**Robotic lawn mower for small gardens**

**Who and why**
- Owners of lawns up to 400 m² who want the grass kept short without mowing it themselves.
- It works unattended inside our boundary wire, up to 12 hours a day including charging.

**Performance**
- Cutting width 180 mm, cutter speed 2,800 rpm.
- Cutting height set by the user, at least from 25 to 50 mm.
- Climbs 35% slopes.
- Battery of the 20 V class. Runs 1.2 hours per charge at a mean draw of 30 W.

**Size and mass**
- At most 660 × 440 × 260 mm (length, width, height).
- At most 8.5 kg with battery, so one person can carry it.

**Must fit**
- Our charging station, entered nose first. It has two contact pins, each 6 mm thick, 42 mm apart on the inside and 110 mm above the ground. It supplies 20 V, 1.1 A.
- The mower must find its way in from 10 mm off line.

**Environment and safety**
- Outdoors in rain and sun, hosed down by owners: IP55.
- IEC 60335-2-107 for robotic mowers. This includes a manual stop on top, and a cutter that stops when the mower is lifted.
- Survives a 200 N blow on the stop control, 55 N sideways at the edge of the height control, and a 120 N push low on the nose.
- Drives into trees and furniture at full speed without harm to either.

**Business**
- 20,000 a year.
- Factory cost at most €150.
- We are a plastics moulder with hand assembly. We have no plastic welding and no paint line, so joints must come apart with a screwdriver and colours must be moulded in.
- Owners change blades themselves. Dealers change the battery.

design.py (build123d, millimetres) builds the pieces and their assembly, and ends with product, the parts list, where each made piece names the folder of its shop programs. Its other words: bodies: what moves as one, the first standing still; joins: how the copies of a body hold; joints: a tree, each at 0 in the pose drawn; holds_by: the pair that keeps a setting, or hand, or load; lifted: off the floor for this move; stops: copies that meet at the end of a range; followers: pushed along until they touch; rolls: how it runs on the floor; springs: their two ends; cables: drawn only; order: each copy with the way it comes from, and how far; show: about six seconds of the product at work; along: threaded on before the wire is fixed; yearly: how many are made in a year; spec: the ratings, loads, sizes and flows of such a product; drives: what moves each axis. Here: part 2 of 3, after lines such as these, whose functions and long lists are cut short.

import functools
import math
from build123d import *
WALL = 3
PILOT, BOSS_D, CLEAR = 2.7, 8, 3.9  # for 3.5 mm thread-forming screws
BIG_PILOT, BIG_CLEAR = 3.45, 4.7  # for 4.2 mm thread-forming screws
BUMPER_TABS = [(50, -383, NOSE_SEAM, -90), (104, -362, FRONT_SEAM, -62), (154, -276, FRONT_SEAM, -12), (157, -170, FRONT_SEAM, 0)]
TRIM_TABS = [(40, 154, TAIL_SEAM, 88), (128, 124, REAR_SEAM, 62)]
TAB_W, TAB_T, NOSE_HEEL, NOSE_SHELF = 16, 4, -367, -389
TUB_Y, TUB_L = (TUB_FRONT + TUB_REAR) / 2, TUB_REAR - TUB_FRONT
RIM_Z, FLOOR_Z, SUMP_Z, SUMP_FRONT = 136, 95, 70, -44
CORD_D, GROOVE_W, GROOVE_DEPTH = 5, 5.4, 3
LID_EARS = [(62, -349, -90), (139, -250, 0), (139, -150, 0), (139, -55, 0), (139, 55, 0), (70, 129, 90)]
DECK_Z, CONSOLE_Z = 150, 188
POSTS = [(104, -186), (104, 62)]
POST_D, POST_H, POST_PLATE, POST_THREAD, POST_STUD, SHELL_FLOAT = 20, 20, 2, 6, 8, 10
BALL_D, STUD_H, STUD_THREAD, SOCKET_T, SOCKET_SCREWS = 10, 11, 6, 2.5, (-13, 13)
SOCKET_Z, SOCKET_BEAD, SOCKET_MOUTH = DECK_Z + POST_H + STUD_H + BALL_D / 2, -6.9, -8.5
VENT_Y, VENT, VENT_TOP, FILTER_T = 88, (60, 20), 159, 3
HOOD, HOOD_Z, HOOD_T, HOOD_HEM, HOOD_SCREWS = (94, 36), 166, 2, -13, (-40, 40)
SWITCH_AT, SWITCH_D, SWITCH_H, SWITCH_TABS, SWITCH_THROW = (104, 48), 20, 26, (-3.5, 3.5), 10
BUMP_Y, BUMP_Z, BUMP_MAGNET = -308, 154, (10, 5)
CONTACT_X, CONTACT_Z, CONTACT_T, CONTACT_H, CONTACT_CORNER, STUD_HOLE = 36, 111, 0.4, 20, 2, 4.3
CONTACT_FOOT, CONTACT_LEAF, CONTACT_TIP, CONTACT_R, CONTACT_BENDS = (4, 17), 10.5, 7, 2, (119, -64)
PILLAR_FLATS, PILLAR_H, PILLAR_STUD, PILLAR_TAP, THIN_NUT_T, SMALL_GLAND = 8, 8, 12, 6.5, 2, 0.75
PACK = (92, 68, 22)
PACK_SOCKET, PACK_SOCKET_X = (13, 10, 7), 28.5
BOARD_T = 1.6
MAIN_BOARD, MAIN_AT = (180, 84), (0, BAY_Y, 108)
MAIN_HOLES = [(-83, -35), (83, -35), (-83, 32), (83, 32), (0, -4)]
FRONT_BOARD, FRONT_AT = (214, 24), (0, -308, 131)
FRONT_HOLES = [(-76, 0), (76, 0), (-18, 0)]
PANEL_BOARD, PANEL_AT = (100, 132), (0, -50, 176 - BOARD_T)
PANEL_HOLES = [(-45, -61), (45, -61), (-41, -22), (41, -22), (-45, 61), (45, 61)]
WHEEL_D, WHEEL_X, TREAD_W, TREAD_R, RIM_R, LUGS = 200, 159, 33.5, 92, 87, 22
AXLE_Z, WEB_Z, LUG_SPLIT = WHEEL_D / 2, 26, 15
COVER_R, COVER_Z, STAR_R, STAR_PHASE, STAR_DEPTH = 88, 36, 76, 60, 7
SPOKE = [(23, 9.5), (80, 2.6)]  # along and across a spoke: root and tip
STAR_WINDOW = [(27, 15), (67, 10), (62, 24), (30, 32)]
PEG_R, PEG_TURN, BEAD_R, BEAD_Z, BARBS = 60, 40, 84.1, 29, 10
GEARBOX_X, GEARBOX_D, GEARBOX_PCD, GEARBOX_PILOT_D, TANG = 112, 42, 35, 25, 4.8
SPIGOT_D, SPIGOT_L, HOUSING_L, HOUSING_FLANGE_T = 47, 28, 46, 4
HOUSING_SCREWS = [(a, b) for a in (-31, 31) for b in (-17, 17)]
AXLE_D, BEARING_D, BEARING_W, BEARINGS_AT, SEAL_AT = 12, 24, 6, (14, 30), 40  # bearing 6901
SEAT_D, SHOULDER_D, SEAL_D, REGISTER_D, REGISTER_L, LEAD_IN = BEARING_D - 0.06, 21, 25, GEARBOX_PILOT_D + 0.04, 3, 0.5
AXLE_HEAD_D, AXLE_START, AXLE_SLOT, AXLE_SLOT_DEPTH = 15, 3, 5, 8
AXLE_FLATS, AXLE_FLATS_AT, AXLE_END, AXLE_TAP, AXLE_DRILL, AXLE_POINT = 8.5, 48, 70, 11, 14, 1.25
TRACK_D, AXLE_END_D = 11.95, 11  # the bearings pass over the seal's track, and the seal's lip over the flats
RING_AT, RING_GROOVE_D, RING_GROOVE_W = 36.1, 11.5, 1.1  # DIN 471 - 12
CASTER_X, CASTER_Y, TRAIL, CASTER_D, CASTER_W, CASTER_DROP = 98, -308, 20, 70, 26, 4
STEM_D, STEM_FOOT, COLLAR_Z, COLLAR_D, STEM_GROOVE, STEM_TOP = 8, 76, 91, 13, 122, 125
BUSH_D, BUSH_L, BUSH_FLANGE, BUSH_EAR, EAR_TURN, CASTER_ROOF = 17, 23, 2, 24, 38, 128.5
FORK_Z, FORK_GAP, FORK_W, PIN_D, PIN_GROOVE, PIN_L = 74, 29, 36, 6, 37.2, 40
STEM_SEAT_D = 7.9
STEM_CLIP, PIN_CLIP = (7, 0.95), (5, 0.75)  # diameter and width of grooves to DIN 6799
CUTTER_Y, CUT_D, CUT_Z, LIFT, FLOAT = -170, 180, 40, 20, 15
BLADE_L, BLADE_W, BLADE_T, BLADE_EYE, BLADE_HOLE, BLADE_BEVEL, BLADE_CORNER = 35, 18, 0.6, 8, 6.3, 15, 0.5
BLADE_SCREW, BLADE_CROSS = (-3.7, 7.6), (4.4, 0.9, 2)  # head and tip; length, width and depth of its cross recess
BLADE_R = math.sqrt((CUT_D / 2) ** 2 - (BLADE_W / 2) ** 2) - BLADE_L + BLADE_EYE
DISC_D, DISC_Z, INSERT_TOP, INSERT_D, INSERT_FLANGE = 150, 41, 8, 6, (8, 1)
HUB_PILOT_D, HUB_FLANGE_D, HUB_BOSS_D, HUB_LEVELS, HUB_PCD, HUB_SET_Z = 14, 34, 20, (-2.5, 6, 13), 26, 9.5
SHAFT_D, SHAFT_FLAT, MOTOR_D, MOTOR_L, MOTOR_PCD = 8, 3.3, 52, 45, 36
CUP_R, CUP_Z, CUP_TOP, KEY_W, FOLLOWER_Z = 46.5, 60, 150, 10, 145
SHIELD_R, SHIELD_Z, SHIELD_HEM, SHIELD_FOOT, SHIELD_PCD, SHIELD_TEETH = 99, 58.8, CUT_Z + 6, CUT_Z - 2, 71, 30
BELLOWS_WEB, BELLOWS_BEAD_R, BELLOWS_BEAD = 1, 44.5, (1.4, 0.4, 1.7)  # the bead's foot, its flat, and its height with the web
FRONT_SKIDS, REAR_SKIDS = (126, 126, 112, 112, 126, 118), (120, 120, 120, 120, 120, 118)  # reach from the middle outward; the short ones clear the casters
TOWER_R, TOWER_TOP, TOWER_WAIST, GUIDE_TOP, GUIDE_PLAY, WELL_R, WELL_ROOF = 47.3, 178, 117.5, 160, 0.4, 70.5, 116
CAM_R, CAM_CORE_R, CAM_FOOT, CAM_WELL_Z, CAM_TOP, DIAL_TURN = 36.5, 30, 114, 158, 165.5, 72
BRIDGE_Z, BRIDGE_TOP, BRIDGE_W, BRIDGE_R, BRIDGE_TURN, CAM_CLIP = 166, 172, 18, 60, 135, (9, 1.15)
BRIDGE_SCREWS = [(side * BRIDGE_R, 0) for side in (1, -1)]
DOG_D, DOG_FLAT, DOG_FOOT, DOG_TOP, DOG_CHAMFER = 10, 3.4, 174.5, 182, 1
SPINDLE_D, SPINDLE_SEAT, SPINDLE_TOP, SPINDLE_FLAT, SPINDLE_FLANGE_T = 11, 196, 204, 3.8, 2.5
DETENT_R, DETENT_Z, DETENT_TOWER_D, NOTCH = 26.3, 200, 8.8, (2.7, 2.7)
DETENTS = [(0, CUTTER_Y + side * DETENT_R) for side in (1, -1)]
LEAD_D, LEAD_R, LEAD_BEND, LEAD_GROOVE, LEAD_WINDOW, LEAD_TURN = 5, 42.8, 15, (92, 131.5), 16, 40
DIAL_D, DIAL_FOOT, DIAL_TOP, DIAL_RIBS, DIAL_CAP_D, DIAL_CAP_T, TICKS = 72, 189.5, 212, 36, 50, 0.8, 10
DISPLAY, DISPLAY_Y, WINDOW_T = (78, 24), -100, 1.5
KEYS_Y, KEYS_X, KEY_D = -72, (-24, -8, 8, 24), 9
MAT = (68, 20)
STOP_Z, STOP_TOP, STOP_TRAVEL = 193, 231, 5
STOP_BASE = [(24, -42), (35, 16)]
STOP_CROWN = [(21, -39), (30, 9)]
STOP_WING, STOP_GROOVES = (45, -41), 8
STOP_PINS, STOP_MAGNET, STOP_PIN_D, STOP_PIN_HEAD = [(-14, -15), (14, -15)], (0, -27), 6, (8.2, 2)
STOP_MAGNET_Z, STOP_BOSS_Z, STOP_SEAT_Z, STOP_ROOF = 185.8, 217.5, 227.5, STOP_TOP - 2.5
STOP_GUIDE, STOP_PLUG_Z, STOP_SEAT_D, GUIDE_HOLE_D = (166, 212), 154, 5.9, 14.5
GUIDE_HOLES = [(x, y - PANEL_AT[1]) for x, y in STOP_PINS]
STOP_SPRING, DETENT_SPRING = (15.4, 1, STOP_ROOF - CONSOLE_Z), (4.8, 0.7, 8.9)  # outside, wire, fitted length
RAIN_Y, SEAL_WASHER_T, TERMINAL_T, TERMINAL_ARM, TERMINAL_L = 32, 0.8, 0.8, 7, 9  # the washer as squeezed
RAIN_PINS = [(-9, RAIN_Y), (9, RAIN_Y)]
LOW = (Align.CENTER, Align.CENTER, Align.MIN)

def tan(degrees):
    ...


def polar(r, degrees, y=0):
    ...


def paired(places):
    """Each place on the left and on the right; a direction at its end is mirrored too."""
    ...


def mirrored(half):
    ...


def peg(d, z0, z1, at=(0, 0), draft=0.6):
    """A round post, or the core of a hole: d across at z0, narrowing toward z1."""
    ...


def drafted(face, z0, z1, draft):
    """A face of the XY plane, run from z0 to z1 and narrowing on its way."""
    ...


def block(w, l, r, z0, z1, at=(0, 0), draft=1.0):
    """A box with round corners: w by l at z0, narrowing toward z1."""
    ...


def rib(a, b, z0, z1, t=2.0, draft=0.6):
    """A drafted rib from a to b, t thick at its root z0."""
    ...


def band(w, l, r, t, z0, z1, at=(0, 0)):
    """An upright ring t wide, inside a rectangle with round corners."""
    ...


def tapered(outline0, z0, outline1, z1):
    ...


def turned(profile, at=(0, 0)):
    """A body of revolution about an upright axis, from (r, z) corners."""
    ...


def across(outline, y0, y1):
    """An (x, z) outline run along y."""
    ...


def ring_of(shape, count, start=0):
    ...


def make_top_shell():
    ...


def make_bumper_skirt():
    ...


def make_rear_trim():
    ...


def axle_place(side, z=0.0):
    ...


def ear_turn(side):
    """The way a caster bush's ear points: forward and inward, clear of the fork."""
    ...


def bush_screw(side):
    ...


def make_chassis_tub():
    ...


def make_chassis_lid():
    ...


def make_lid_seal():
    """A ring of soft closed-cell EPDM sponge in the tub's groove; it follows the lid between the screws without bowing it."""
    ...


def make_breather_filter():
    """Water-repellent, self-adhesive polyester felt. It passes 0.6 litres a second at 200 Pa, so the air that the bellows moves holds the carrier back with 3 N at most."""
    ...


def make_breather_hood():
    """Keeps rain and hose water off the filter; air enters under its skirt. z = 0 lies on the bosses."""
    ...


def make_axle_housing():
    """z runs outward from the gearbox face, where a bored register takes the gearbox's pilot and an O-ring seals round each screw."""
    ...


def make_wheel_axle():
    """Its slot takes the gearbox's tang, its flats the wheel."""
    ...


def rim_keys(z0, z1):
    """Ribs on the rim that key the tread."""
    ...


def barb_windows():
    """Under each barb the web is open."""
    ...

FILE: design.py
def make_wheel_centre():
    """z runs outward from the wheel's inner face."""
    hub_end = GEARBOX_X + AXLE_FLATS_AT + 0.5 - WHEEL_X
    with BuildPart() as wheel:
        with BuildSketch(Plane.XZ):
            Polygon((2.7, WEB_Z - WALL), (2.7, WEB_Z), (BEAD_R + 0.2, WEB_Z), (BEAD_R + 0.3, TREAD_W), (RIM_R - 0.15, TREAD_W), (RIM_R, WEB_Z - 1.5),
                    (RIM_R - 0.3, 0), (BEAD_R + 0.6, 0), (BEAD_R + 0.3, WEB_Z - WALL), align=None)
        revolve(axis=Axis.Z)
        barb = across([(BEAD_R + 1, BEAD_Z + 0.8), (BEAD_R - 0.6, BEAD_Z + 1.2), (BEAD_R - 0.6, BEAD_Z + 2), (BEAD_R + 1, TREAD_W - 0.2)], -4, 4)
        add(barb_windows(), mode=Mode.SUBTRACT)
        add(ring_of(barb, BARBS, 180 / BARBS))
        add(peg(AXLE_END_D + 6, WEB_Z - 1, hub_end))
        add([r for spoke in [rib((7.3, 0), (85.5, 0), WEB_Z - 1, 9, 2.3)] for r in ring_of(spoke, 10)])
        add(rim_keys(WEB_Z - 1.5, 4))
        with BuildSketch(Plane.XY.offset(hub_end)):
            Circle(AXLE_END_D / 2 + 0.05)
            Rectangle(20, AXLE_FLATS + 0.1, mode=Mode.INTERSECT)
        extrude(amount=WEB_Z - WALL - hub_end, mode=Mode.SUBTRACT)
        add([peg(5.4, 0, WEB_Z, draft=0), *ring_of(peg(4.2, WEB_Z - WALL, WEB_Z, polar(PEG_R, PEG_TURN), 0), 5, STAR_PHASE)], mode=Mode.SUBTRACT)
    return wheel.part


def make_tread():
    """Two staggered rows of lugs, moulded over the wheel centre."""
    middle, top = LUG_SPLIT, WHEEL_D / 2
    flank = [(TREAD_R - 2, 4.5), (TREAD_R + 2, 2.7), (top + 1, 1.7)]
    lug = lambda less: [(r, less - w) for r, w in flank] + [(r, w - less) for r, w in reversed(flank)]
    with BuildPart() as tread:
        add(turned([(RIM_R - 0.3, 0), (RIM_R, WEB_Z - 1.5), (RIM_R - 0.15, TREAD_W), (TREAD_R - 0.4, TREAD_W), (TREAD_R, middle), (TREAD_R - 0.3, 0)]))
        add(ring_of(tapered(lug(0), middle, lug(0.3), TREAD_W), LUGS, 270) + ring_of(tapered(lug(0), middle, lug(0.3), 0), LUGS, 270 + 180 / LUGS))
        add(turned([(0, 0), (top - 2.5, 0), (top - 0.2, 3), (top, middle), (top - 0.25, TREAD_W - 3), (top - 2.5, TREAD_W), (0, TREAD_W)]), mode=Mode.INTERSECT)
        add(rim_keys(WEB_Z - 1.5, 4), mode=Mode.SUBTRACT)
    return tread.part


def star_pocket(more, z0, z1):
    """The hollow between two spokes, with sloping walls, grown by more."""
    turn = lambda u, v: (Vector(u, -v).rotate(Axis.Z, 72).X, Vector(u, -v).rotate(Axis.Z, 72).Y)
    with BuildSketch() as plan:
        Polygon(*SPOKE, polar(130, 36), *(turn(*p) for p in reversed(SPOKE)), align=None)
        Circle(STAR_R, mode=Mode.INTERSECT)
        if more:
            offset(amount=more, kind=Kind.INTERSECTION)
    return drafted(plan.sketch.face(), z0, z1, 24)


def make_wheel_cover():
    """A five-pointed star with a window in each pocket; its bead snaps into the rim."""
    floor, window = COVER_Z - STAR_DEPTH, Face(Wire.make_polygon(STAR_WINDOW))
    with BuildPart() as cover:
        with BuildSketch(Plane.XZ):
            Polygon((0, COVER_Z), (COVER_R - 3, COVER_Z), (COVER_R, COVER_Z - 1.4), (COVER_R, TREAD_W), (BEAD_R - 0.8, TREAD_W), (BEAD_R - 0.8, BEAD_Z + 1.1), (BEAD_R, BEAD_Z + 0.8),
                    (BEAD_R, BEAD_Z - 0.5), (BEAD_R - 0.9, WEB_Z + 0.6), (BEAD_R - 2.7, WEB_Z + 0.6), (BEAD_R - 2.9, TREAD_W), (0, TREAD_W), align=None)
        revolve(axis=Axis.Z)
        add(ring_of(star_pocket(2.2, COVER_Z - 1, WEB_Z + 0.4), 5, STAR_PHASE))
        add(ring_of(peg(4, WEB_Z + 1, WEB_Z - WALL, polar(PEG_R, PEG_TURN)), 5, STAR_PHASE))
        add(ring_of(star_pocket(0, COVER_Z, floor), 5, STAR_PHASE), mode=Mode.SUBTRACT)
        add(ring_of(drafted(window, floor, WEB_Z, 25), 5, STAR_PHASE), mode=Mode.SUBTRACT)
    return cover.part


def make_caster_fork():
    """The stem stands on the z axis, the wheel trails toward +y."""
    axle, top = CASTER_D / 2, FORK_Z + 4
    with BuildPart() as fork:
        with BuildSketch(Plane.YZ):
            with BuildLine():
                front, rear = (Vector(TRAIL, axle) + Vector(polar(8, a)) for a in (210, 357))
                Polyline(rear, (TRAIL + 10, FORK_Z + 1), (-10, FORK_Z + 1), front)
                ThreePointArc(front, (TRAIL, axle - 8), rear)
            make_face()
        extrude(amount=FORK_W, both=True)
        lean = (FORK_Z - axle) * tan(0.6)
        cheek = [(FORK_GAP / 2 - lean, FORK_Z), (FORK_GAP / 2 + lean, 2 * axle - FORK_Z), (FORK_W / 2 - lean, 2 * axle - FORK_Z), (FORK_W / 2 + lean, FORK_Z)]
        add([across(cheek, -30, 50), across([(-x, z) for x, z in cheek], -30, 50)], mode=Mode.INTERSECT)
        add(block(FORK_W + 2, TRAIL + 25, 2, FORK_Z, top, (0, TRAIL / 2 - 1.5)))
        add([peg(STEM_D + 7.4, top - 1, COLLAR_Z), *(rib((0, 0), p, top - 1, top + 6, 2.4) for p in ((16, 0), (-16, 0), (10, 26), (-10, 26)))])
        add(peg(STEM_SEAT_D, FORK_Z, COLLAR_Z, draft=0), mode=Mode.SUBTRACT)
        with Locations((0, TRAIL, axle)):
            Cylinder(PIN_D / 2 + 0.05, 2 * FORK_W, rotation=(0, 90, 0), mode=Mode.SUBTRACT)
    return fork.part


def make_caster_wheel():
    r, w, hub = CASTER_D / 2, CASTER_W / 2, FORK_GAP / 2 - 0.6
    half = [(PIN_D / 2 + 0.28, hub), (6, hub), (6.3, 1.5), (r - 4, 1.5), (r - 3.6, w), (r - 1.6, w), (r - 0.4, w - 5)]
    with BuildPart() as wheel:
        with BuildSketch(Plane.XZ):
            Polygon((PIN_D / 2 + 0.14, 0), *half, (r, 0), *((x, -z) for x, z in reversed(half)), align=None)
        revolve(axis=Axis.Z)
        add([s for way in (1, -1) for s in ring_of(rib((5, 0), (r - 2.5, 0), way, way * (w - 4)), 6)])
    return wheel.part


def clip_groove(r, groove, z):
    d, w = groove
    return [(r, z), (d / 2, z), (d / 2, z + w), (r, z + w)]


def stem_profile(grooved=True):
    r = STEM_D / 2
    groove = clip_groove(r - 0.03, STEM_CLIP, STEM_GROOVE)
    return [(0, STEM_FOOT), (r - 0.5, STEM_FOOT), (r - 0.01, STEM_FOOT + 1), (r - 0.01, COLLAR_Z), (COLLAR_D / 2, COLLAR_Z), (COLLAR_D / 2, COLLAR_Z + 2), (r - 0.03, COLLAR_Z + 2),
            *(groove if grooved else []), (r - 0.03, STEM_TOP - 0.5), (r - 0.5, STEM_TOP), (0, STEM_TOP)]


def pin_profile(grooved=True):
    r = PIN_D / 2
    groove = clip_groove(r, PIN_CLIP, PIN_GROOVE - PIN_CLIP[1])
    return [(0, -2), (4.5, -2), (5, -1.5), (5, 0), (r, 0), *(groove if grooved else []), (r, PIN_L - 0.6), (r - 0.6, PIN_L), (0, PIN_L)]


def stop_pin_profile():
    """z = 0 is the face of its head that stops the button's rise."""
    r, (head, high), tip = STOP_PIN_D / 2, STOP_PIN_HEAD, STOP_SEAT_Z - STOP_GUIDE[0]
    return [(0, -high), (head / 2 - 0.5, -high), (head / 2, 0.5 - high), (head / 2, 0), (r, 0), (r, tip - 1), (r - 0.6, tip), (0, tip)]


def blade_screw_profile(rolled=True):
    """The shoulder bears on the brass insert's flange at z = 0, M4 above it."""
    head, tip = BLADE_SCREW
    shank = [(1.77, 0.7), (2, 0.7), (2, tip - 0.5), (1.6, tip)] if rolled else [(1.77, tip - 0.5), (1.45, tip)]
    return [(0, head), (3.8, head), (4.8, head + 1), (4.8, -1.3), (3, -1.3), (3, 0), (1.77, 0), *shank, (0, tip)]


def revolved(profile):
    with BuildPart() as part:
        with BuildSketch(Plane.XZ):
            Polygon(*profile, align=None)
        revolve(axis=Axis.Z)
    return part.part


def make_caster_stem():
    """Its knurled end is pressed into the fork; the knurl is left undrawn."""
    return revolved(stem_profile())


def make_caster_pin():
    return revolved(pin_profile())


def make_caster_bush():
    """Goes into the tower with the whole caster on it, and is held by a screw through its ear; z = 0 is the tub's underside."""
    with BuildPart() as bush:
        with BuildSketch():
            Circle(BUSH_D / 2 + 2.5)
            with Locations((BUSH_EAR / 2 + 2, 0)):
                RectangleRounded(BUSH_EAR + 4, 9, 3)
        extrude(amount=-BUSH_FLANGE)
        add([peg(STEM_D + 4.6, 0, BUSH_L), *ring_of(rib((5, 0), (BUSH_D / 2 - 0.12, 0), 0, BUSH_L - 1), 6)])
        add([peg(STEM_D + 0.15, -BUSH_FLANGE, BUSH_L, draft=-0.5), peg(CLEAR, 0, -BUSH_FLANGE, (BUSH_EAR, 0), 0)], mode=Mode.SUBTRACT)
    return bush.part


def socket_bore():
    r = BALL_D / 2
    return turned([(0, 0), (r + 0.4, 0), (r + 0.02, -r - 0.8), (r - 0.32, SOCKET_BEAD), (r - 0.32, SOCKET_BEAD - 0.4), (r + 0.5, SOCKET_MOUTH), (0, SOCKET_MOUTH)])


def make_ball_socket():
    """Four fingers snap under a stud's ball, on and off with some 70 N, and let it tilt by 20 degrees. z = 0 lies on the shell's bosses."""
    with BuildPart() as socket:
        add(block(BALL_D + 7, SOCKET_SCREWS[1] - SOCKET_SCREWS[0] + 11, 5, 0, -SOCKET_T))
        add(peg(BALL_D + 3.3, -1, SOCKET_MOUTH))
        add([socket_bore(), *ring_of(rib((-BALL_D, 0), (BALL_D, 0), SOCKET_MOUTH, -SOCKET_T, 3), 4)[:2]], mode=Mode.SUBTRACT)
        add([peg(BIG_CLEAR, 0, -SOCKET_T, (0, y), 0) for y in SOCKET_SCREWS], mode=Mode.SUBTRACT)
    return socket.part


def lead_way():
    """The motor's lead leaves the cup by a window, is pressed into a groove outside, behind a wall that shields it from the cam, and bends away in a notch."""
    (foot, top), floor, w, out = LEAD_GROOVE, LEAD_R - LEAD_D / 2 - 0.1, LEAD_D / 2 - 0.1, CUP_R + 50
    groove = [(floor, w), (out, w + 0.55), (out, -w - 0.55), (floor, -w)]
    opening = [(floor - 2, -LEAD_WINDOW / 2), (out, -LEAD_WINDOW / 2 - 0.7), (out, LEAD_WINDOW / 2 + 0.7), (floor - 2, LEAD_WINDOW / 2)]
    return tapered(opening, CUP_Z + WALL, opening, foot) + tapered(groove, foot, groove, top) + tapered(opening, top, opening, CUP_TOP)


def follower_hole(side):
    return Solid.make_cylinder(2.475, 60, Plane((0, side * (CUP_R - WALL - 1), FOLLOWER_Z), z_dir=(0, side, 0)))


def bridge_notches():
    return rib(polar(CUP_R + 5, BRIDGE_TURN), polar(-CUP_R - 5, BRIDGE_TURN), CUP_TOP, BRIDGE_Z - LIFT - FLOAT - 1, BRIDGE_W + 2.5)


def make_motor_cup():
    """Carries the cutter motor up and down in the tub's tower; its rim is notched for the cam's bridge."""
    bosses = [polar(SHIELD_PCD / 2, a) for a in range(45, 360, 90)]
    with BuildPart() as cup:
        add(peg(2 * CUP_R, CUP_TOP, CUP_Z, draft=0))
        key = mirrored([(KEY_W / 2, CUP_R - 2), (KEY_W / 2 - 0.1, TOWER_R + 2.7)])
        add(ring_of(tapered(key, CUP_TOP, key, 2 * FOLLOWER_Z - CUP_TOP), 2))
        add(peg(2 * (CUP_R - WALL), CUP_TOP, CUP_Z + WALL), mode=Mode.SUBTRACT)
        add([peg(BOSS_D, CUP_Z + 1, CUP_Z + 13.5, at) for at in bosses])
        add([peg(PILOT + 0.05, CUP_Z, CUP_Z + 11, at, 0.3) for at in bosses], mode=Mode.SUBTRACT)
        add([peg(22.1, CUP_Z, CUP_Z + WALL, draft=0), *(peg(4.3, CUP_Z, CUP_Z + WALL, polar(MOTOR_PCD / 2, a), 0) for a in range(0, 360, 90))], mode=Mode.SUBTRACT)
        add(rib((LEAD_R - LEAD_D / 2 - 1.8, 0), (CUP_R - 1.5, 0), LEAD_GROOVE[0], LEAD_GROOVE[1], LEAD_D + 4.4))
        add([lead_way(), follower_hole(1), follower_hole(-1), bridge_notches()], mode=Mode.SUBTRACT)
    return cup.part


def under_ramps(r, start, end, lower):
    """What lies within r under the cam's two ramps, between those angles."""
    rise, steps = LIFT / DIAL_TURN, 14
    rest = FOLLOWER_Z - 2.5 * math.hypot(1, math.degrees(rise) / 32)  # the ramp under a follower pin at the middle setting
    sections = []
    for turn in (start + (end - start) * k / steps for k in range(steps + 1)):
        z = rest + rise * turn - lower
        lean = (z - 100) * tan(1.5) * (2 * turn - start - end) / (end - start)
        sections.append(Wire.make_polygon([(22, 0, z), (42, 0, z), (42, lean, 100), (22, lean, 100)]).rotate(Axis.Z, turn))
    return ring_of(Solid.make_loft(sections) & peg(2 * r, CAM_FOOT, CAM_TOP), 2, 90)


def flatted(d, flat, z0, z1, play):
    """A shaft's end with one flat, or with play the socket for it."""
    return peg(d + 2 * play, z0, z1) & block(20, 20, 1, z0, z1, (flat + play - 10, 0), 0.6)


def spindle_end(play):
    """Keys the dial to its spindle."""
    return flatted(SPINDLE_D - 0.2, SPINDLE_FLAT, SPINDLE_SEAT, SPINDLE_TOP, play)


def cam_dog(top, play):
    """The cam's end with two flats, or with play the spindle's socket for it."""
    return peg(DOG_D + 2 * play, DOG_FOOT, top) & block(2 * (DOG_FLAT + play), 2 * DOG_D, 1, DOG_FOOT, top, draft=0.6)


def make_height_cam():
    """Hangs in its bridge by a clip. The cup's two pins rest on its ramps and can lift off them."""
    reach, r = DIAL_TURN + 9, SPINDLE_D / 2
    with BuildPart() as cam:
        add(peg(2 * CAM_CORE_R + 1.4, CAM_FOOT, CAM_TOP))
        add(under_ramps(CAM_R + 0.4, -reach, reach, 0))
        add(peg(2 * CAM_CORE_R - 3.8, CAM_FOOT, CAM_TOP - WALL), mode=Mode.SUBTRACT)
        add(under_ramps(CAM_R - 2.2, 7 - reach, reach - 5, 3.3), mode=Mode.SUBTRACT)
        add(peg(SPINDLE_D + 13, CAM_TOP - 1, CAM_WELL_Z - 2.5))
        add(peg(SPINDLE_D + 8, CAM_TOP, CAM_WELL_Z), mode=Mode.SUBTRACT)
        add(turned([(0, CAM_WELL_Z), (r + 0.05, CAM_WELL_Z), *clip_groove(r - 0.08, CAM_CLIP, BRIDGE_TOP - CAM_CLIP[1] + 1.1), (r - 0.1, DOG_FOOT), (0, DOG_FOOT)]))
        add(cam_dog(DOG_TOP, 0))
        chamfer(cam.faces().sort_by(Axis.Z)[-1].edges(), DOG_CHAMFER)
        add([peg(5.6, CAM_WELL_Z - 2.5, BRIDGE_TOP - 2), peg(3, BRIDGE_TOP - 2, DOG_TOP - 2.5)], mode=Mode.SUBTRACT)
    return cam.part


def make_cam_bridge():
    """Spans the tower and carries the cam, so that the lid goes on and off without it."""
    top, edge = BRIDGE_Z + WALL, BRIDGE_W / 2 - 1.2
    with BuildPart() as bridge:
        add(block(2 * BRIDGE_R + 10, BRIDGE_W, 4, BRIDGE_Z, top))
        add([rib((-BRIDGE_R, y), (BRIDGE_R, y), top - 1, BRIDGE_TOP - 0.3) for y in (-edge, edge)])
        add([peg(SPINDLE_D + 5.4, top - 1, BRIDGE_TOP), peg(SPINDLE_D + 5, BRIDGE_Z, CAM_WELL_Z + 0.3)])
        add([peg(SPINDLE_D + 0.35, CAM_WELL_Z, BRIDGE_TOP, draft=0.5), *(peg(3.3, BRIDGE_Z, top, at, 0) for at in BRIDGE_SCREWS)], mode=Mode.SUBTRACT)
    return bridge.part


def make_dial_spindle():
    """Stays in the lid with the dial; as the lid closes, its socket slips over the cam's flatted end."""
    under, mouth = CONSOLE_Z - WALL, DOG_FOOT + 0.5
    with BuildPart() as spindle:
        add([peg(SPINDLE_D + 11, under - SPINDLE_FLANGE_T, under), peg(DOG_D + 5, under - SPINDLE_FLANGE_T, mouth), peg(SPINDLE_D + 0.25, under, SPINDLE_SEAT + 0.2), spindle_end(0)])
        add(cam_dog(DOG_TOP + 0.8, 0.15), mode=Mode.SUBTRACT)
        chamfer(spindle.faces().sort_by(Axis.Z)[0].inner_wires()[0].edges(), DOG_CHAMFER)
        add([peg(5.2, DOG_TOP, SPINDLE_TOP - 14.5), peg(BIG_PILOT, SPINDLE_TOP, SPINDLE_TOP - 12)], mode=Mode.SUBTRACT)
    return spindle.part


def bellows_line():
    """The middle of the bellows' wall, from its flange up to its cuff."""
    low, high, folds = SHIELD_Z + BELLOWS_WEB, WELL_ROOF - 7, 3
    return [(TOWER_R + (5.2, 18.6)[k % 2], low + (high - low) * k / (2 * folds)) for k in range(2 * folds + 1)]


def make_cutter_bellows():
    """Seals the cup to the tower; the shield presses a bead on its flange against the cup. A 1 mm wall of 45 Shore A pulls with 2 N at most, against the carrier's 9 N."""
    line, cuff, top = bellows_line(), (TOWER_R + 2.5, TOWER_R + 5.5), WELL_ROOF - 0.5
    outer, inner, neck = [(r + 0.95, z) for r, z in line], [(r - 0.95, z) for r, z in line], line[-1][1]
    foot, flat, height = BELLOWS_BEAD
    bead = [(BELLOWS_BEAD_R + r, SHIELD_Z + z) for r, z in mirrored([(foot / 2, BELLOWS_WEB), (flat / 2, height)])]
    return revolved([(41, SHIELD_Z), (outer[0][0], SHIELD_Z), *outer, (cuff[1], neck + 1.5), (cuff[1], top), (cuff[0], top), (cuff[0], neck + 1), *reversed(inner), *bead, (41, line[0][1])])


def skid(reach):
    """A fin on a tooth of the comb; its lower edge slopes from the comb's foot up to the top of the shield."""
    slope = [(SHIELD_R - 4, SHIELD_FOOT), (SHIELD_R - 0.4, SHIELD_FOOT), (reach + 1, SHIELD_Z - 0.8), (reach + 1, SHIELD_Z), (SHIELD_R - 4, SHIELD_Z)]
    return rib((SHIELD_R - 2, 0), (reach, 0), SHIELD_Z, SHIELD_FOOT, WALL) & across(slope, -WALL, WALL)


def make_blade_shield():
    """What passes under the bumper meets the skids, which lift the carrier over it; their push points at the middle of the cup's guide, so the cup doesn't cock."""
    under, hem, pitch = SHIELD_Z - WALL, SHIELD_HEM, 360 / SHIELD_TEETH
    with BuildPart() as shield:
        with BuildSketch(Plane.XZ):
            Polygon((23, under), (23, CUP_Z), (40.5, CUP_Z), (40.5, SHIELD_Z), (SHIELD_R + 0.2, SHIELD_Z), (SHIELD_R, hem), (SHIELD_R - WALL, hem), (SHIELD_R - WALL - 0.2, under), align=None)
        revolve(axis=Axis.Z)
        add(ring_of(rib((SHIELD_R - 2.95, 0), (SHIELD_R - 0.3, 0), hem + 1, SHIELD_FOOT, 12, 1), SHIELD_TEETH))
        add([skid(reach).rotate(Axis.Z, way + side * (k + 0.5) * pitch) for way, reaches in ((270, FRONT_SKIDS), (90, REAR_SKIDS)) for k, reach in enumerate(reaches) for side in (1, -1)])
        add(rib((SHIELD_R - 2, 0), (SHIELD_R + 10, 0), SHIELD_Z, under, 8))  # a land for the gate
        add(ring_of(rib((43, 0), (SHIELD_R - 2.5, 0), under + 1, under - 3.5), 12, 0))
        add(ring_of(peg(CLEAR, under, CUP_Z, (SHIELD_PCD / 2, 0), 0), 4, 45), mode=Mode.SUBTRACT)
    return shield.part


def hub_profile():
    low, flange, top = HUB_LEVELS
    pilot, r, boss = HUB_PILOT_D / 2 - 0.03, HUB_FLANGE_D / 2, HUB_BOSS_D / 2
    return [(pilot - 0.5, low), (pilot, low + 0.5), (pilot, 0), (r, 0), (r, flange - 0.5), (r - 0.5, flange), (boss, flange), (boss, top - 0.5), (boss - 0.5, top)]


def make_cutter_hub():
    """z = 0 is the face that the disc bears on."""
    with BuildPart() as hub:
        with BuildSketch(Plane.XZ):
            Polygon((SHAFT_D / 2, HUB_LEVELS[0]), *hub_profile(), (SHAFT_D / 2, HUB_LEVELS[2]), align=None)
        revolve(axis=Axis.Z)
        with PolarLocations(HUB_PCD / 2, 3, 60):
            Cylinder(2, 20, mode=Mode.SUBTRACT)
        with Locations(Plane.YZ):
            with Locations((0, HUB_SET_Z)):
                Cylinder(2, 20, align=LOW, mode=Mode.SUBTRACT)
    return hub.part


def make_blade_disc():
    """z = 0 is its underside."""
    r = DISC_D / 2
    with BuildPart() as disc:
        with BuildSketch(Plane.XZ):
            Polygon((HUB_PILOT_D / 2 + 0.05, 0), (r, 0), (r - 0.2, 6), (r - 2.6, 6), (r - 2.8, WALL), (HUB_PILOT_D / 2 + 0.05, WALL), align=None)
        revolve(axis=Axis.Z)
        add(ring_of(rib((HUB_FLANGE_D / 2 + 2, 0), (r - 1.5, 0), 1, 6), 9))
        add(ring_of(peg(2 * INSERT_D + 0.4, 1, INSERT_TOP, (BLADE_R, 0), 1), 3))
        add([hole for d, depth in ((INSERT_D, INSERT_TOP), (INSERT_FLANGE[0] + 0.3, INSERT_FLANGE[1])) for hole in ring_of(peg(d, 0, depth, (BLADE_R, 0), 0), 3)], mode=Mode.SUBTRACT)
        add(ring_of(peg(4.3, 0, WALL, (HUB_PCD / 2, 0), 0), 3, 60), mode=Mode.SUBTRACT)
    return disc.part


def make_blade():
    """Both long edges cut; the origin is its pivot."""
    w, back = BLADE_W / 2, BLADE_T / tan(BLADE_BEVEL)
    with BuildPart() as blade:
        with BuildSketch(Plane.YZ.offset(-BLADE_EYE)):
            Polygon((-w, 0), (w, 0), (w - back, BLADE_T), (back - w, BLADE_T), align=None)
        extrude(amount=BLADE_L)
        add(block(BLADE_L, BLADE_W, BLADE_CORNER, 0, BLADE_T, (BLADE_L / 2 - BLADE_EYE, 0), 0), mode=Mode.INTERSECT)
        Cylinder(BLADE_HOLE / 2, 4, mode=Mode.SUBTRACT)
    return blade.part


def make_blade_screw():
    with BuildPart() as screw:
        add(revolved(blade_screw_profile()))
        with Locations((0, 0, BLADE_SCREW[0])):
            for turn in (0, 90):
                Box(*BLADE_CROSS, rotation=(0, 0, turn), align=LOW, mode=Mode.SUBTRACT)
    return screw.part


def make_height_dial():
    r, well, seat, floor = DIAL_D / 2, DIAL_CAP_D / 2, DIAL_TOP - DIAL_CAP_T, SPINDLE_TOP + 2.5
    with BuildPart() as dial:
        with BuildSketch(Plane.XZ):
            Polygon((r - 3.4, DIAL_FOOT), (r - 1, DIAL_FOOT), (r - 1.5, DIAL_TOP - 1), (r - 2.5, DIAL_TOP), (well + 0.3, DIAL_TOP), (well + 0.3, seat), (0, seat), (0, seat - 2.2),
                    (well, seat - 2.2), (well + 0.15, DETENT_Z), (well + 2.35, DETENT_Z), (well + 2.5, DIAL_TOP - 2.5), (r - 3.9, DIAL_TOP - 2.5), align=None)
        revolve(axis=Axis.Z)
        add(ring_of(rib((r - 2.8, 0), (r + 0.2, 0), DIAL_FOOT, DIAL_TOP - 1.6, 3.6, 1.2), DIAL_RIBS))
        # Hub, two stop lugs, and five notches for each detent
        add(peg(SPINDLE_D + 5.4, seat - 1, SPINDLE_SEAT + 0.2))
        lug = 2 * (polar(DETENT_R, DIAL_TURN)[0] - DETENT_TOWER_D / 2 + (seat - CONSOLE_Z + 1) * tan(0.6)) - 0.04
        add(ring_of(rib((well - 0.8, 0), (well + 2.3, 0), seat - 1, DIAL_FOOT + 2.5, lug), 2))
        add([spindle_end(0.05), peg(11, seat, floor)], mode=Mode.SUBTRACT)
        notch = across([(-NOTCH[0], DETENT_Z - 0.4), (0, DETENT_Z - 0.4 + NOTCH[1]), (NOTCH[0], DETENT_Z - 0.4)], well - 1, well + 4)
        add([peg(4.5, SPINDLE_TOP, floor, draft=0), *(n for k in range(-2, 3) for n in ring_of(notch, 2, k * DIAL_TURN / 2))], mode=Mode.SUBTRACT)
    return dial.part


def make_dial_cap():
    """A self-adhesive disc over the dial's screw."""
    with BuildPart() as cap:
        with BuildSketch():
            Circle(DIAL_CAP_D / 2)
        extrude(amount=DIAL_CAP_T)
    return cap.part


def stop_room(less):
    """The stop button's outside drawn in by less: a wedge with a wing at each front corner."""
    shrunk = lambda half: mirrored([(half[0][0] - less * 1.2, half[0][1] + less * 1.7), (half[1][0] - less * 1.2, half[1][1] - less)])
    wing_foot = [(STOP_WING[0] - less * 1.6, STOP_WING[1] + less * 1.2), (STOP_BASE[1][0] - 3 - less * 1.2, STOP_BASE[1][1] - 5 - less)]
    wing_top = [(STOP_CROWN[0][0] - less * 1.6, STOP_CROWN[0][1] + 0.5 + less * 1.2), (STOP_CROWN[0][0] - 1 - less * 1.6, STOP_CROWN[0][1] + 5 + less * 1.2)]
    with BuildPart() as room:
        add(tapered(shrunk(STOP_BASE), STOP_Z, shrunk(STOP_CROWN), STOP_TOP - less))
        fillet([e for e in room.edges() if e.center().Z > STOP_Z + 1], 3 - less * 0.7)
        add(tapered(mirrored(wing_foot), STOP_Z, mirrored(wing_top), STOP_TOP - 5 - less * 0.4))
    return room.part


def stop_grooves(y0):
    """Upright grooves in the button's front, run out to y0."""
    pitch = 2 * STOP_CROWN[0][0] / (STOP_GROOVES + 1)
    groove = lambda x, y: [(x - 1.3, y0), (x + 1.3, y0), (x + 1.3, y + 2.2), (x - 1.3, y + 2.2)]
    return [tapered(groove(x, STOP_BASE[0][1]), STOP_Z + 2, groove(x, STOP_CROWN[0][1]), STOP_TOP - 4) for x in (pitch * (k - (STOP_GROOVES - 1) / 2) for k in range(STOP_GROOVES))]


def make_stop_button():
    outside, room = stop_room(0), stop_room(STOP_TOP - STOP_ROOF)
    with BuildPart() as button:
        add([outside, tapered(mirrored([(17.5, -35), (23, 1)]), STOP_TOP - 1, mirrored([(16.5, -34), (22, 0)]), STOP_TOP + 1)])
        add([room, *stop_grooves(-50)], mode=Mode.SUBTRACT)
        add(block(8, 2, 0.5, STOP_Z, STOP_Z + 2.5, (0, STOP_BASE[1][1] - 1)))  # a land for the gate
        # Bosses of the guide pins, under the middle of the crown, and the post of the magnet, whose south pole points down
        add([peg(STOP_PIN_D + 5, STOP_BOSS_Z, STOP_ROOF + 1, at, -0.6) for at in STOP_PINS] + [peg(9.4, STOP_MAGNET_Z, STOP_ROOF + 1, STOP_MAGNET, -0.6)])
        add([turned([(0, STOP_BOSS_Z), (STOP_SEAT_D / 2, STOP_BOSS_Z), (STOP_SEAT_D / 2, STOP_SEAT_Z), (0, STOP_SEAT_Z + STOP_SEAT_D / 2 / tan(59))], at) for at in STOP_PINS], mode=Mode.SUBTRACT)
        add([peg(6.2, STOP_MAGNET_Z, STOP_MAGNET_Z + 3, STOP_MAGNET, 0), peg(5.3, STOP_MAGNET_Z, STOP_ROOF, STOP_MAGNET)], mode=Mode.SUBTRACT)
    return button.part


def make_stop_pin():
    """Guided over 46 mm. Its knurled tip is pressed into the button; the knurl is left undrawn."""
    return revolved(stop_pin_profile())


def make_display_window():
    with BuildPart() as window:
        with BuildSketch():
            RectangleRounded(DISPLAY[0] - 0.4, DISPLAY[1] - 0.4, 3.8)
        extrude(amount=WINDOW_T)
    return window.part


def make_keypad():
    """Four keys on a mat; its skirt stands on the board at z = 0, its rim seals in a groove of the lid."""
    top = CONSOLE_Z - WALL - PANEL_AT[2] - BOARD_T
    keys = [(x, 0) for x in KEYS_X]
    with BuildPart() as keypad:
        add([block(*MAT, 4, 0, top), band(MAT[0] - 0.4, MAT[1] - 0.4, 3.8, 2, top, top + 1.2)])
        add([peg(KEY_D, top - 1, top + WALL + 1, at, 2) for at in keys])
        add([block(MAT[0] - 4, MAT[1] - 4, 2, 0, top - 1.2), *(peg(KEY_D - 2.4, top - 2, top + WALL - 0.5, at, 2) for at in keys)], mode=Mode.SUBTRACT)
        add([peg(3.4, top + WALL, 5.2, at, 2) for at in keys])
    return keypad.part


def make_charge_contact():
    """A leaf that the station's pin slides over; z = 0 lies on its pillar."""
    with BuildPart() as contact:
        with BuildSketch(Plane.XZ):
            with BuildLine():
                ends = []
                for y, radii in ((0, (CONTACT_R + CONTACT_T, CONTACT_R)), (CONTACT_T, (CONTACT_R, CONTACT_R + CONTACT_T))):
                    last, way = Line((-CONTACT_FOOT[0], y), (CONTACT_FOOT[1], y)), 0
                    for r, turn, run in zip(radii, CONTACT_BENDS, (CONTACT_LEAF, CONTACT_TIP)):
                        bend, way = JernArc(last @ 1, last % 1, r, turn), way + turn
                        last = PolarLine(bend @ 1, run, angle=way)
                    ends.append(last @ 1)
                Line(*ends)
                Line((-CONTACT_FOOT[0], 0), (-CONTACT_FOOT[0], CONTACT_T))
            make_face()
        extrude(amount=CONTACT_H / 2, both=True)
        fillet([e for e in contact.edges().filter_by(GeomType.LINE) if abs(e.length - CONTACT_T) < 0.01], CONTACT_CORNER)
        Cylinder(STUD_HOLE / 2, 4, mode=Mode.SUBTRACT)
    return contact.part


def make_spring(outside, wire, length):
    return tube(outside - 2 * wire, outside, length)


def bare_board(size, holes, openings=()):
    with BuildPart() as board:
        with BuildSketch():
            RectangleRounded(*size, 3)
            for places, d in ((holes, 3.2), (openings, GUIDE_HOLE_D)):
                for at in places:
                    with Locations(at):
                        Circle(d / 2, mode=Mode.SUBTRACT)
        extrude(amount=BOARD_T)
    return board.part


def make_main_board():
    """Controller, motor stages, charger and tilt sensor."""
    return bare_board(MAIN_BOARD, MAIN_HOLES)

def make_sensor_board():
    """Boundary coils, lift sensors and the collision sensor."""
    return bare_board(FRONT_BOARD, FRONT_HOLES)


def make_display_board():
    """Display, keys, stop sensors, rain input and radio."""
    return bare_board(PANEL_BOARD, PANEL_HOLES, GUIDE_HOLES)


# Bought parts, drawn by their outsides


def tube(bore, d, length, z=0.0):
    return revolved([(bore / 2, z), (d / 2, z), (d / 2, z + length), (bore / 2, z + length)])


def make_tapping_screw(d, length):
    head, high = 1.89 * d, 0.83 * d
    with BuildPart() as screw:
        add(revolved([(0, -length), (0.1 * d, -length), (d / 2, 0.8 * d - length), (d / 2, 0), (head / 2, 0), (head / 2, 0.58 * high), (0.64 * d, high), (0, high)]))
        with Locations((0, 0, high)):
            for turn in (0, 90):
                Box(d, 0.22 * d, high, rotation=(0, 0, turn), mode=Mode.SUBTRACT)
    return screw.part


def make_pan_screw(d, length, head, high):
    with BuildPart() as screw:
        add(revolved([(0, -length), (0.39 * d, -length), (d / 2, 0.12 * d - length), (d / 2, 0), (head / 2, 0), (head / 2, 0.58 * high), (0.64 * d, high), (0, high)]))
        with Locations((0, 0, high)):
            for turn in (0, 90):
                Box(d, 0.22 * d, high, rotation=(0, 0, turn), mode=Mode.SUBTRACT)
    return screw.part


def make_set_screw():
    """Slotted; z = 0 is its outer end."""
    with BuildPart() as screw:
        add(revolved([(0, -6), (1.55, -6), (2, -5.5), (2, 0), (0, 0)]))
        Box(5, 0.6, 2.6, mode=Mode.SUBTRACT)
    return screw.part


def make_nut(d, flats, body, high):
    with BuildPart() as nut:
        with BuildSketch():
            RegularPolygon(flats / 2, 6, major_radius=False)
        extrude(amount=body)
        Cylinder(0.45 * flats, high, align=LOW)
        Cylinder(d / 2, high, align=LOW, mode=Mode.SUBTRACT)
    return nut.part


def make_clip(groove, d, t, mouth):
    with BuildPart() as clip:
        with BuildSketch():
            Circle(d / 2)
            Circle(groove / 2, mode=Mode.SUBTRACT)
            with Locations((d / 2, 0)):
                Rectangle(d, mouth, mode=Mode.SUBTRACT)
        extrude(amount=t)
    return clip.part


def make_o_ring(bore, cord):
    with BuildPart() as ring:
        Torus((bore + cord) / 2, cord / 2)
    return ring.part


def make_rod(d, length, edge=0.2):
    return revolved([(0, 0), (d / 2 - edge, 0), (d / 2, edge), (d / 2, length - edge), (d / 2 - edge, length), (0, length)])


def make_ball():
    with BuildPart() as ball:
        Sphere(2.5)
    return ball.part


def make_gearmotor_case():
    """Gearbox, motor and encoder cap behind the mounting face."""
    r = GEARBOX_D / 2
    with BuildPart() as case:
        add(revolved([(4.03, 2), (GEARBOX_PILOT_D / 2, 2), (GEARBOX_PILOT_D / 2, 0), (r, 0), (r, -38), (19, -38), (19, -83), (16, -83), (16, -91), (0, -91), (0, -16), (4.03, -16)]))
        add([peg(3, 0, -8, polar(GEARBOX_PCD / 2, a), 0) for a in range(45, 360, 90)], mode=Mode.SUBTRACT)
    return case.part


def make_gearmotor_output():
    """Its chamfered tang floats 0.1 each way in the axle's slot."""
    root, tip = AXLE_START - 0.5, AXLE_START + AXLE_SLOT_DEPTH - 0.5
    flat = [(TANG / 2, root), (TANG / 2, tip - 1), (TANG / 2 - 0.6, tip), (5, tip), (5, root)]
    with BuildPart() as shaft:
        add(make_rod(8, tip + 16).translate((0, 0, -16)))
        add(ring_of(across(flat, -5, 5), 2, 90), mode=Mode.SUBTRACT)
    return shaft.part


def make_cutter_stator():
    r = MOTOR_D / 2
    with BuildPart() as stator:
        add(revolved([(4.02, -2), (11, -2), (11, 0), (r, 0), (r, MOTOR_L - 3), (r - 3, MOTOR_L), (0, MOTOR_L), (0, MOTOR_L - 4), (4.02, MOTOR_L - 4)]))
        add([peg(4, 0, 7, polar(MOTOR_PCD / 2, a), 0) for a in range(0, 360, 90)], mode=Mode.SUBTRACT)
    return stator.part


def make_cutter_rotor():
    """Its shaft has a sunk flat for the hub's set screw."""
    tip = DISC_Z + WALL + HUB_LEVELS[0] - CUP_Z - WALL
    with BuildPart() as rotor:
        add(make_rod(SHAFT_D - 0.02, MOTOR_L - 4 - tip, 0.4).translate((0, 0, tip)))
        with Locations((SHAFT_FLAT + 2, 0, tip - HUB_LEVELS[0] + HUB_SET_Z)):
            Box(4, 10, 6, mode=Mode.SUBTRACT)
    return rotor.part


def make_lip_seal():
    """Its back stands on the housing's shoulder and its greased lip faces the wheel, so water presses it shut."""
    bore, r = AXLE_D / 2, SEAL_D / 2
    return revolved([(bore - 0.15, 2.6), (bore + 0.6, 0), (r + 0.15, 0), (r + 0.15, 5), (r - 1.4, 5), (r - 1.4, 1.4), (bore + 1.6, 1.4), (bore + 1.6, 4.4), (bore - 0.15, 4)])


def make_rubber_post():
    """The stud and the rubber of a bonded mount."""
    r, m, top, boss = POST_D / 2, POST_THREAD / 2, POST_H - POST_PLATE, POST_H - STUD_THREAD - 2
    return revolved([(0, -POST_STUD), (m, -POST_STUD), (m, 0), (r, 0), (r, top), (m + 1.5, top), (m + 1.5, boss), (0, boss)])


def make_post_cap():
    """The mount's upper plate, which moves with the shell."""
    r, m, top, boss = POST_D / 2, POST_THREAD / 2, POST_H - POST_PLATE, POST_H - STUD_THREAD - 2
    return revolved([(0, boss), (m + 1.5, boss), (m + 1.5, top), (r, top), (r, POST_H), (m, POST_H), (m, boss + 1), (0, boss + 1)])


def make_ball_stud():
    m = POST_THREAD / 2
    with BuildPart() as stud:
        add(revolved([(0, -STUD_THREAD), (m - 0.6, -STUD_THREAD), (m, 0.6 - STUD_THREAD), (m, 0), (5, 0), (5, 1), (3, 1), (3, STUD_H), (0, STUD_H)]))
        with BuildSketch():
            RegularPolygon(4, 6, major_radius=False)
        extrude(amount=4)
        with Locations((0, 0, STUD_H)):
            Sphere(BALL_D / 2)
    return stud.part


def make_charge_pillar():
    """Solid between its tapped hole and its stud, so no water follows the threads."""
    with BuildPart() as pillar:
        with BuildSketch():
            RegularPolygon(PILLAR_FLATS / 2, 6, major_radius=False, rotation=30)
        extrude(amount=PILLAR_H)
        add(peg(4, 0, -PILLAR_STUD, draft=0))
        add(peg(4, PILLAR_H, PILLAR_H - PILLAR_TAP, draft=0), mode=Mode.SUBTRACT)
    return pillar.part


def make_blade_insert():
    flange, t = INSERT_FLANGE
    return revolved([(2, 0), (flange / 2, 0), (flange / 2, t), (INSERT_D / 2, t), (INSERT_D / 2, INSERT_TOP), (2, INSERT_TOP)])


def make_switch_case():
    """Snaps into the floor from below; z = 0 is the tub's underside."""
    r = SWITCH_D / 2
    with BuildPart() as case:
        add(revolved([(0, 5), (r - 2, 5), (r - 2, -2), (r + 1.5, -2), (r + 1.5, 0), (r, 0), (r, WALL), (r + 0.5, WALL), (r - 0.2, WALL + 5), (r - 0.2, SWITCH_H - 8), (0, SWITCH_H - 8)]))
        with Locations([(0, y, SWITCH_H - 8) for y in SWITCH_TABS]):
            Box(6.3, 0.8, 8, align=LOW)
        Cylinder(1, SWITCH_D - 3, rotation=(0, 90, 0))
    return case.part


def make_switch_rocker():
    with BuildPart() as rocker:
        add(peg(SWITCH_D - 5.6, 2.5, -4.5, draft=0))
        Cylinder(1.05, SWITCH_D, rotation=(0, 90, 0), mode=Mode.SUBTRACT)
    return rocker.part


def make_battery():
    """Five 18650 cells side by side under a protection board with a keyed socket, in a shrunk sleeve."""
    with BuildPart() as pack:
        with BuildSketch(Plane.XZ):
            with Locations((0, 9.2)):
                with GridLocations((PACK[0] - 18.4) / 4 - 0.01, 0, 5, 1):
                    Circle(9.2)
            with Locations((0, (PACK[2] + 6) / 2)):
                RectangleRounded(PACK[0] - 1, PACK[2] - 6, 3)
        extrude(amount=PACK[1] / 2, both=True)
        with Locations((PACK_SOCKET_X, 0, PACK[2])):
            Box(*PACK_SOCKET, align=LOW)
    return pack.part


def make_outer_ring():
    r, edge = BEARING_D / 2, 0.3
    return revolved([(8, 0), (r - edge, 0), (r, edge), (r, BEARING_W - edge), (r - edge, BEARING_W), (8, BEARING_W)])


def make_blanking_plug():
    return revolved([(0, -1), (6, -1), (6, 0), (4.85, 0), (4.85, 2.5), (4.3, 3.3), (2.6, 3.3), (2.6, 1), (0, 1)])


def make_ring_terminal(bore, d):
    """Its crimp barrel is bent up beside the nut."""
    with BuildPart() as terminal:
        with BuildSketch():
            Circle(d / 2)
            Rectangle(TERMINAL_ARM + 1.5, 3, align=(Align.MIN, Align.CENTER))
            Circle(bore / 2, mode=Mode.SUBTRACT)
        extrude(amount=TERMINAL_T)
        with Locations((TERMINAL_ARM, 0)):
            Cylinder(1.4, TERMINAL_L, align=LOW)
    return terminal.part


SIDES = (1, -1)  # left, right
OVER = Rot(180, 0, 0)
CUTTER = Pos(0, CUTTER_Y, 0)
BALL_Z = DETENT_Z - 0.4 + NOTCH[1] - 2.5 * math.hypot(*NOTCH) / NOTCH[0]
BRIDGE = CUTTER * Rot(0, 0, BRIDGE_TURN)
BLADE_PIVOTS = [polar(BLADE_R, a, CUTTER_Y) for a in (0, 120, 240)]


def wheel_place(side):
    return axle_place(side, WHEEL_X - GEARBOX_X)


def caster_place(side, z=0.0):
    return Pos(side * CASTER_X, CASTER_Y, z)


def caster_axle(side, x=0.0):
    return Pos(side * CASTER_X + x, CASTER_Y + TRAIL, CASTER_D / 2) * Rot(0, 90, 0)


if __name__ == "__main__":
    screw, board_screw, big_screw = make_tapping_screw(3.5, 13), make_tapping_screw(2.9, 9.5), make_tapping_screw(4.2, 13)
    m4x8, m3x10 = make_pan_screw(4, 8, 8, 3.1), make_pan_screw(3, 10, 5.6, 2.4)
    housing, axle, case, output = make_axle_housing(), make_wheel_axle(), make_gearmotor_case(), make_gearmotor_output()
    inner_ring, outer_ring, lip_seal = tube(AXLE_D, 15.8, BEARING_W), make_outer_ring(), make_lip_seal()
    circlip, housing_ring, washer = make_clip(RING_GROOVE_D, 15.5, 1, 2), make_o_ring(SPIGOT_D, 2), tube(5.3, 10, 1)
    centre, tread, cover, wheel_screw = make_wheel_centre(), make_tread(), make_wheel_cover(), make_pan_screw(5, 12, 9.5, 3.7)
    fork, caster_wheel, stem, pin, bush = make_caster_fork(), make_caster_wheel(), make_caster_stem(), make_caster_pin(), make_caster_bush()
    stem_clip, pin_clip, small_magnet = make_clip(STEM_CLIP[0], 14, 0.9, 5.8), make_clip(PIN_CLIP[0], 11, 0.7, 4.1), make_rod(6, 3)
    blade, blade_screw, insert, follower = make_blade(), make_blade_screw(), make_blade_insert(), make_rod(5, 18, 0.5)
    post, post_cap, post_insert = make_rubber_post(), make_post_cap(), tube(POST_THREAD, POST_THREAD + 1, POST_STUD, -POST_STUD)
    stud, ball_socket, stop_pin = make_ball_stud(), make_ball_socket(), make_stop_pin()
    contact, pillar, contact_screw = make_charge_contact(), make_charge_pillar(), make_pan_screw(4, 6, 8, 3.1)
    thin_nut, charge_nut = make_nut(4, 7, THIN_NUT_T, THIN_NUT_T), make_nut(4, 7, 3.2, 5)
    gearbox_ring, pillar_ring, pin_seal = make_o_ring(3.5, 1), make_o_ring(4, 1), tube(2.7, 4.5, 1, (SEAL_WASHER_T - 1) / 2)
    detent_spring, ball, plug = make_spring(*DETENT_SPRING), make_ball(), make_blanking_plug()
    charge_terminal, rain_terminal = make_ring_terminal(4.3, 7), make_ring_terminal(3.2, 5.5)
    rain_pin, rain_nut, stop_spring = make_pan_screw(3, 8, 5.6, 2.4), make_nut(3, 5.5, 2.4, 4), make_spring(*STOP_SPRING)
    assembly = Compound(children=[
        Pos() * make_chassis_tub(),  # Chassis tub-1
        Pos() * make_chassis_lid(),  # Chassis lid-1
        Pos(0, TUB_Y, RIM_Z - GROOVE_DEPTH / 2) * make_lid_seal(),  # Lid seal-1
        *[Pos(x, y, RIM_Z + WALL) * screw for x, y, _ in paired(LID_EARS)],  # Lid screw
        Pos(0, VENT_Y, VENT_TOP) * make_breather_filter(),  # Breather filter-1
        Pos(0, VENT_Y, HOOD_Z) * make_breather_hood(),  # Breather hood-1
        *[Pos(x, VENT_Y, HOOD_Z + HOOD_T) * board_screw for x in HOOD_SCREWS],  # Hood screw
        Pos() * make_top_shell(),  # Top shell-1
        Pos() * make_bumper_skirt(),  # Bumper skirt-1
        Pos() * make_rear_trim(),  # Rear trim-1
        *[Pos(x, y, z - TAB_T) * OVER * big_screw for x, y, z, _ in paired(BUMPER_TABS + TRIM_TABS)],  # Skirt screw
        Pos(0, BUMP_Y, BUMP_Z) * make_rod(*BUMP_MAGNET),  # Collision magnet-1
        *[Pos(x, y, DECK_Z) * post for x, y in paired(POSTS)],  # Rubber post
        *[Pos(x, y, DECK_Z) * post_cap for x, y in paired(POSTS)],  # Post cap
        *[Pos(x, y, DECK_Z) * post_insert for x, y in paired(POSTS)],  # Post insert
        *[Pos(x, y, DECK_Z + POST_H) * stud for x, y in paired(POSTS)],  # Ball stud with thread lock
        *[Pos(x, y, SOCKET_Z) * ball_socket for x, y in paired(POSTS)],  # Ball socket
        *[Pos(x, y + end, SOCKET_Z - SOCKET_T) * OVER * big_screw for x, y in paired(POSTS) for end in SOCKET_SCREWS],  # Socket screw
        *[axle_place(s) * housing for s in SIDES],  # Axle housing
        *[axle_place(s, SPIGOT_L - 1.3) * housing_ring for s in SIDES],  # Housing O-ring
        *[axle_place(s, SPIGOT_L + HOUSING_FLANGE_T) * Pos(*at) * screw for s in SIDES for at in HOUSING_SCREWS],  # Housing screw
        *[axle_place(s) * case for s in SIDES],  # Wheel gearmotor
        *[axle_place(s) * output for s in SIDES],  # Gearmotor output
        *[axle_place(s, SMALL_GLAND / 2) * Pos(*polar(GEARBOX_PCD / 2, a)) * gearbox_ring for s in SIDES for a in range(45, 360, 90)],  # Gearbox O-ring
        *[axle_place(s, 3.5) * Pos(*polar(GEARBOX_PCD / 2, a)) * m3x10 for s in SIDES for a in range(45, 360, 90)],  # Gearbox screw with thread seal
        *[axle_place(s, z) * outer_ring for s in SIDES for z in BEARINGS_AT],  # Bearing outer ring
        *[axle_place(s, z) * inner_ring for s in SIDES for z in BEARINGS_AT],  # Bearing inner ring
        *[axle_place(s) * axle for s in SIDES],  # Wheel axle
        *[axle_place(s, RING_AT + 0.05) * circlip for s in SIDES],  # Axle circlip
        *[axle_place(s, SEAL_AT) * lip_seal for s in SIDES],  # Lip seal
        *[wheel_place(s) * centre for s in SIDES],  # Wheel centre
        *[wheel_place(s) * tread for s in SIDES],  # Tread
        *[wheel_place(s) * Pos(0, 0, WEB_Z) * washer for s in SIDES],  # Wheel washer
        *[wheel_place(s) * Pos(0, 0, WEB_Z + 1) * wheel_screw for s in SIDES],  # Wheel screw with thread lock
        *[wheel_place(s) * cover for s in SIDES],  # Wheel cover
        *[caster_place(s, FLOOR_Z) * Rot(0, 0, ear_turn(s)) * bush for s in SIDES],  # Caster bush
        *[Pos(*bush_screw(s), FLOOR_Z - BUSH_FLANGE) * OVER * screw for s in SIDES],  # Caster screw
        *[caster_place(s) * fork for s in SIDES],  # Caster fork
        *[caster_place(s) * stem for s in SIDES],  # Caster stem
        *[caster_place(s, STEM_GROOVE + 0.02) * Rot(0, 0, 270) * stem_clip for s in SIDES],  # Stem clip
        *[caster_place(s, STEM_TOP) * small_magnet for s in SIDES],  # Lift magnet
        *[caster_axle(s) * caster_wheel for s in SIDES],  # Caster wheel
        *[caster_axle(s, -FORK_W / 2 - 0.1) * pin for s in SIDES],  # Caster pin
        *[caster_axle(s, PIN_GROOVE - FORK_W / 2 - 0.82) * Rot(0, 0, 180) * pin_clip for s in SIDES],  # Pin clip
        CUTTER * make_motor_cup(),  # Motor cup-1
        *[CUTTER * Pos(0, s * (CAM_CORE_R + 1.2), FOLLOWER_Z) * Rot(-90 * s, 0, 0) * follower for s in SIDES],  # Follower pin
        CUTTER * Pos(0, 0, CUP_Z + WALL) * make_cutter_stator(),  # Cutter motor-1
        CUTTER * Pos(0, 0, CUP_Z + WALL) * make_cutter_rotor(),  # Cutter rotor-1
        *[Pos(*polar(MOTOR_PCD / 2, a, CUTTER_Y), CUP_Z) * OVER * m4x8 for a in range(0, 360, 90)],  # Motor screw with thread seal
        CUTTER * make_cutter_bellows(),  # Cutter bellows-1
        CUTTER * make_blade_shield(),  # Blade shield-1
        *[Pos(*polar(SHIELD_PCD / 2, a, CUTTER_Y), SHIELD_Z - WALL) * OVER * screw for a in range(45, 360, 90)],  # Shield screw
        CUTTER * Pos(0, 0, DISC_Z + WALL) * make_cutter_hub(),  # Cutter hub-1
        CUTTER * Pos(SHAFT_FLAT + 6, 0, DISC_Z + WALL + HUB_SET_Z) * Rot(0, 90, 0) * make_set_screw(),  # Set screw with thread lock-1
        CUTTER * Pos(0, 0, DISC_Z) * make_blade_disc(),  # Blade disc-1
        *[Pos(*polar(HUB_PCD / 2, a, CUTTER_Y), DISC_Z) * OVER * m4x8 for a in (60, 180, 300)],  # Disc screw with thread lock
        *[Pos(*at, DISC_Z) * insert for at in BLADE_PIVOTS],  # Blade insert
        *[Pos(*at, DISC_Z - 1.3) * Rot(0, 0, 120 * k) * blade for k, at in enumerate(BLADE_PIVOTS)],  # Blade
        *[Pos(*at, DISC_Z) * blade_screw for at in BLADE_PIVOTS],  # Blade screw with thread lock
        CUTTER * make_height_cam(),  # Height cam-1
        BRIDGE * make_cam_bridge(),  # Cam bridge-1
        *[BRIDGE * Pos(*at, BRIDGE_Z + WALL) * board_screw for at in BRIDGE_SCREWS],  # Bridge screw
        CUTTER * Pos(0, 0, BRIDGE_TOP) * make_clip(CAM_CLIP[0], 18.5, 1.1, 7.6),  # Cam clip-1
        CUTTER * make_dial_spindle(),  # Dial spindle-1
        CUTTER * Pos(0, 0, SPINDLE_SEAT - 1.1) * make_o_ring(SPINDLE_D, 1.5),  # Dial O-ring-1
        CUTTER * make_height_dial(),  # Height dial-1
        CUTTER * Pos(0, 0, SPINDLE_TOP + 2.5) * big_screw,  # Dial screw-1
        CUTTER * Pos(0, 0, DIAL_TOP - DIAL_CAP_T) * make_dial_cap(),  # Dial cap-1
        *[Pos(*at, CONSOLE_Z) * detent_spring for at in DETENTS],  # Detent spring
        *[Pos(*at, BALL_Z) * ball for at in DETENTS],  # Detent ball
        Pos() * make_stop_button(),  # Stop button-1
        Pos(*STOP_MAGNET, STOP_MAGNET_Z) * small_magnet,  # Stop magnet-1
        *[Pos(*at, CONSOLE_Z) * stop_spring for at in STOP_PINS],  # Stop spring
        *[Pos(*at, STOP_GUIDE[0]) * stop_pin for at in STOP_PINS],  # Stop pin
        *[Pos(*at, STOP_PLUG_Z) * plug for at in STOP_PINS],  # Blanking plug
        Pos(0, DISPLAY_Y, CONSOLE_Z - WINDOW_T) * make_display_window(),  # Display window-1
        Pos(0, KEYS_Y, PANEL_AT[2] + BOARD_T) * make_keypad(),  # Keypad-1
        *[Pos(*at, CONSOLE_Z - SEAL_WASHER_T) * pin_seal for at in RAIN_PINS],  # Rain pin seal
        *[Pos(*at, CONSOLE_Z) * rain_pin for at in RAIN_PINS],  # Rain pin
        *[Pos(x, y, CONSOLE_Z - WALL) * OVER * Rot(0, 0, 180 * (x < 0)) * rain_terminal for x, y in RAIN_PINS],  # Rain terminal
        *[Pos(*at, CONSOLE_Z - WALL - TERMINAL_T) * OVER * rain_nut for at in RAIN_PINS],  # Rain pin nut
        Pos(*PANEL_AT) * make_display_board(),  # Display board-1
        Pos(*MAIN_AT) * make_main_board(),  # Main board-1
        Pos(*FRONT_AT) * make_sensor_board(),  # Sensor board-1
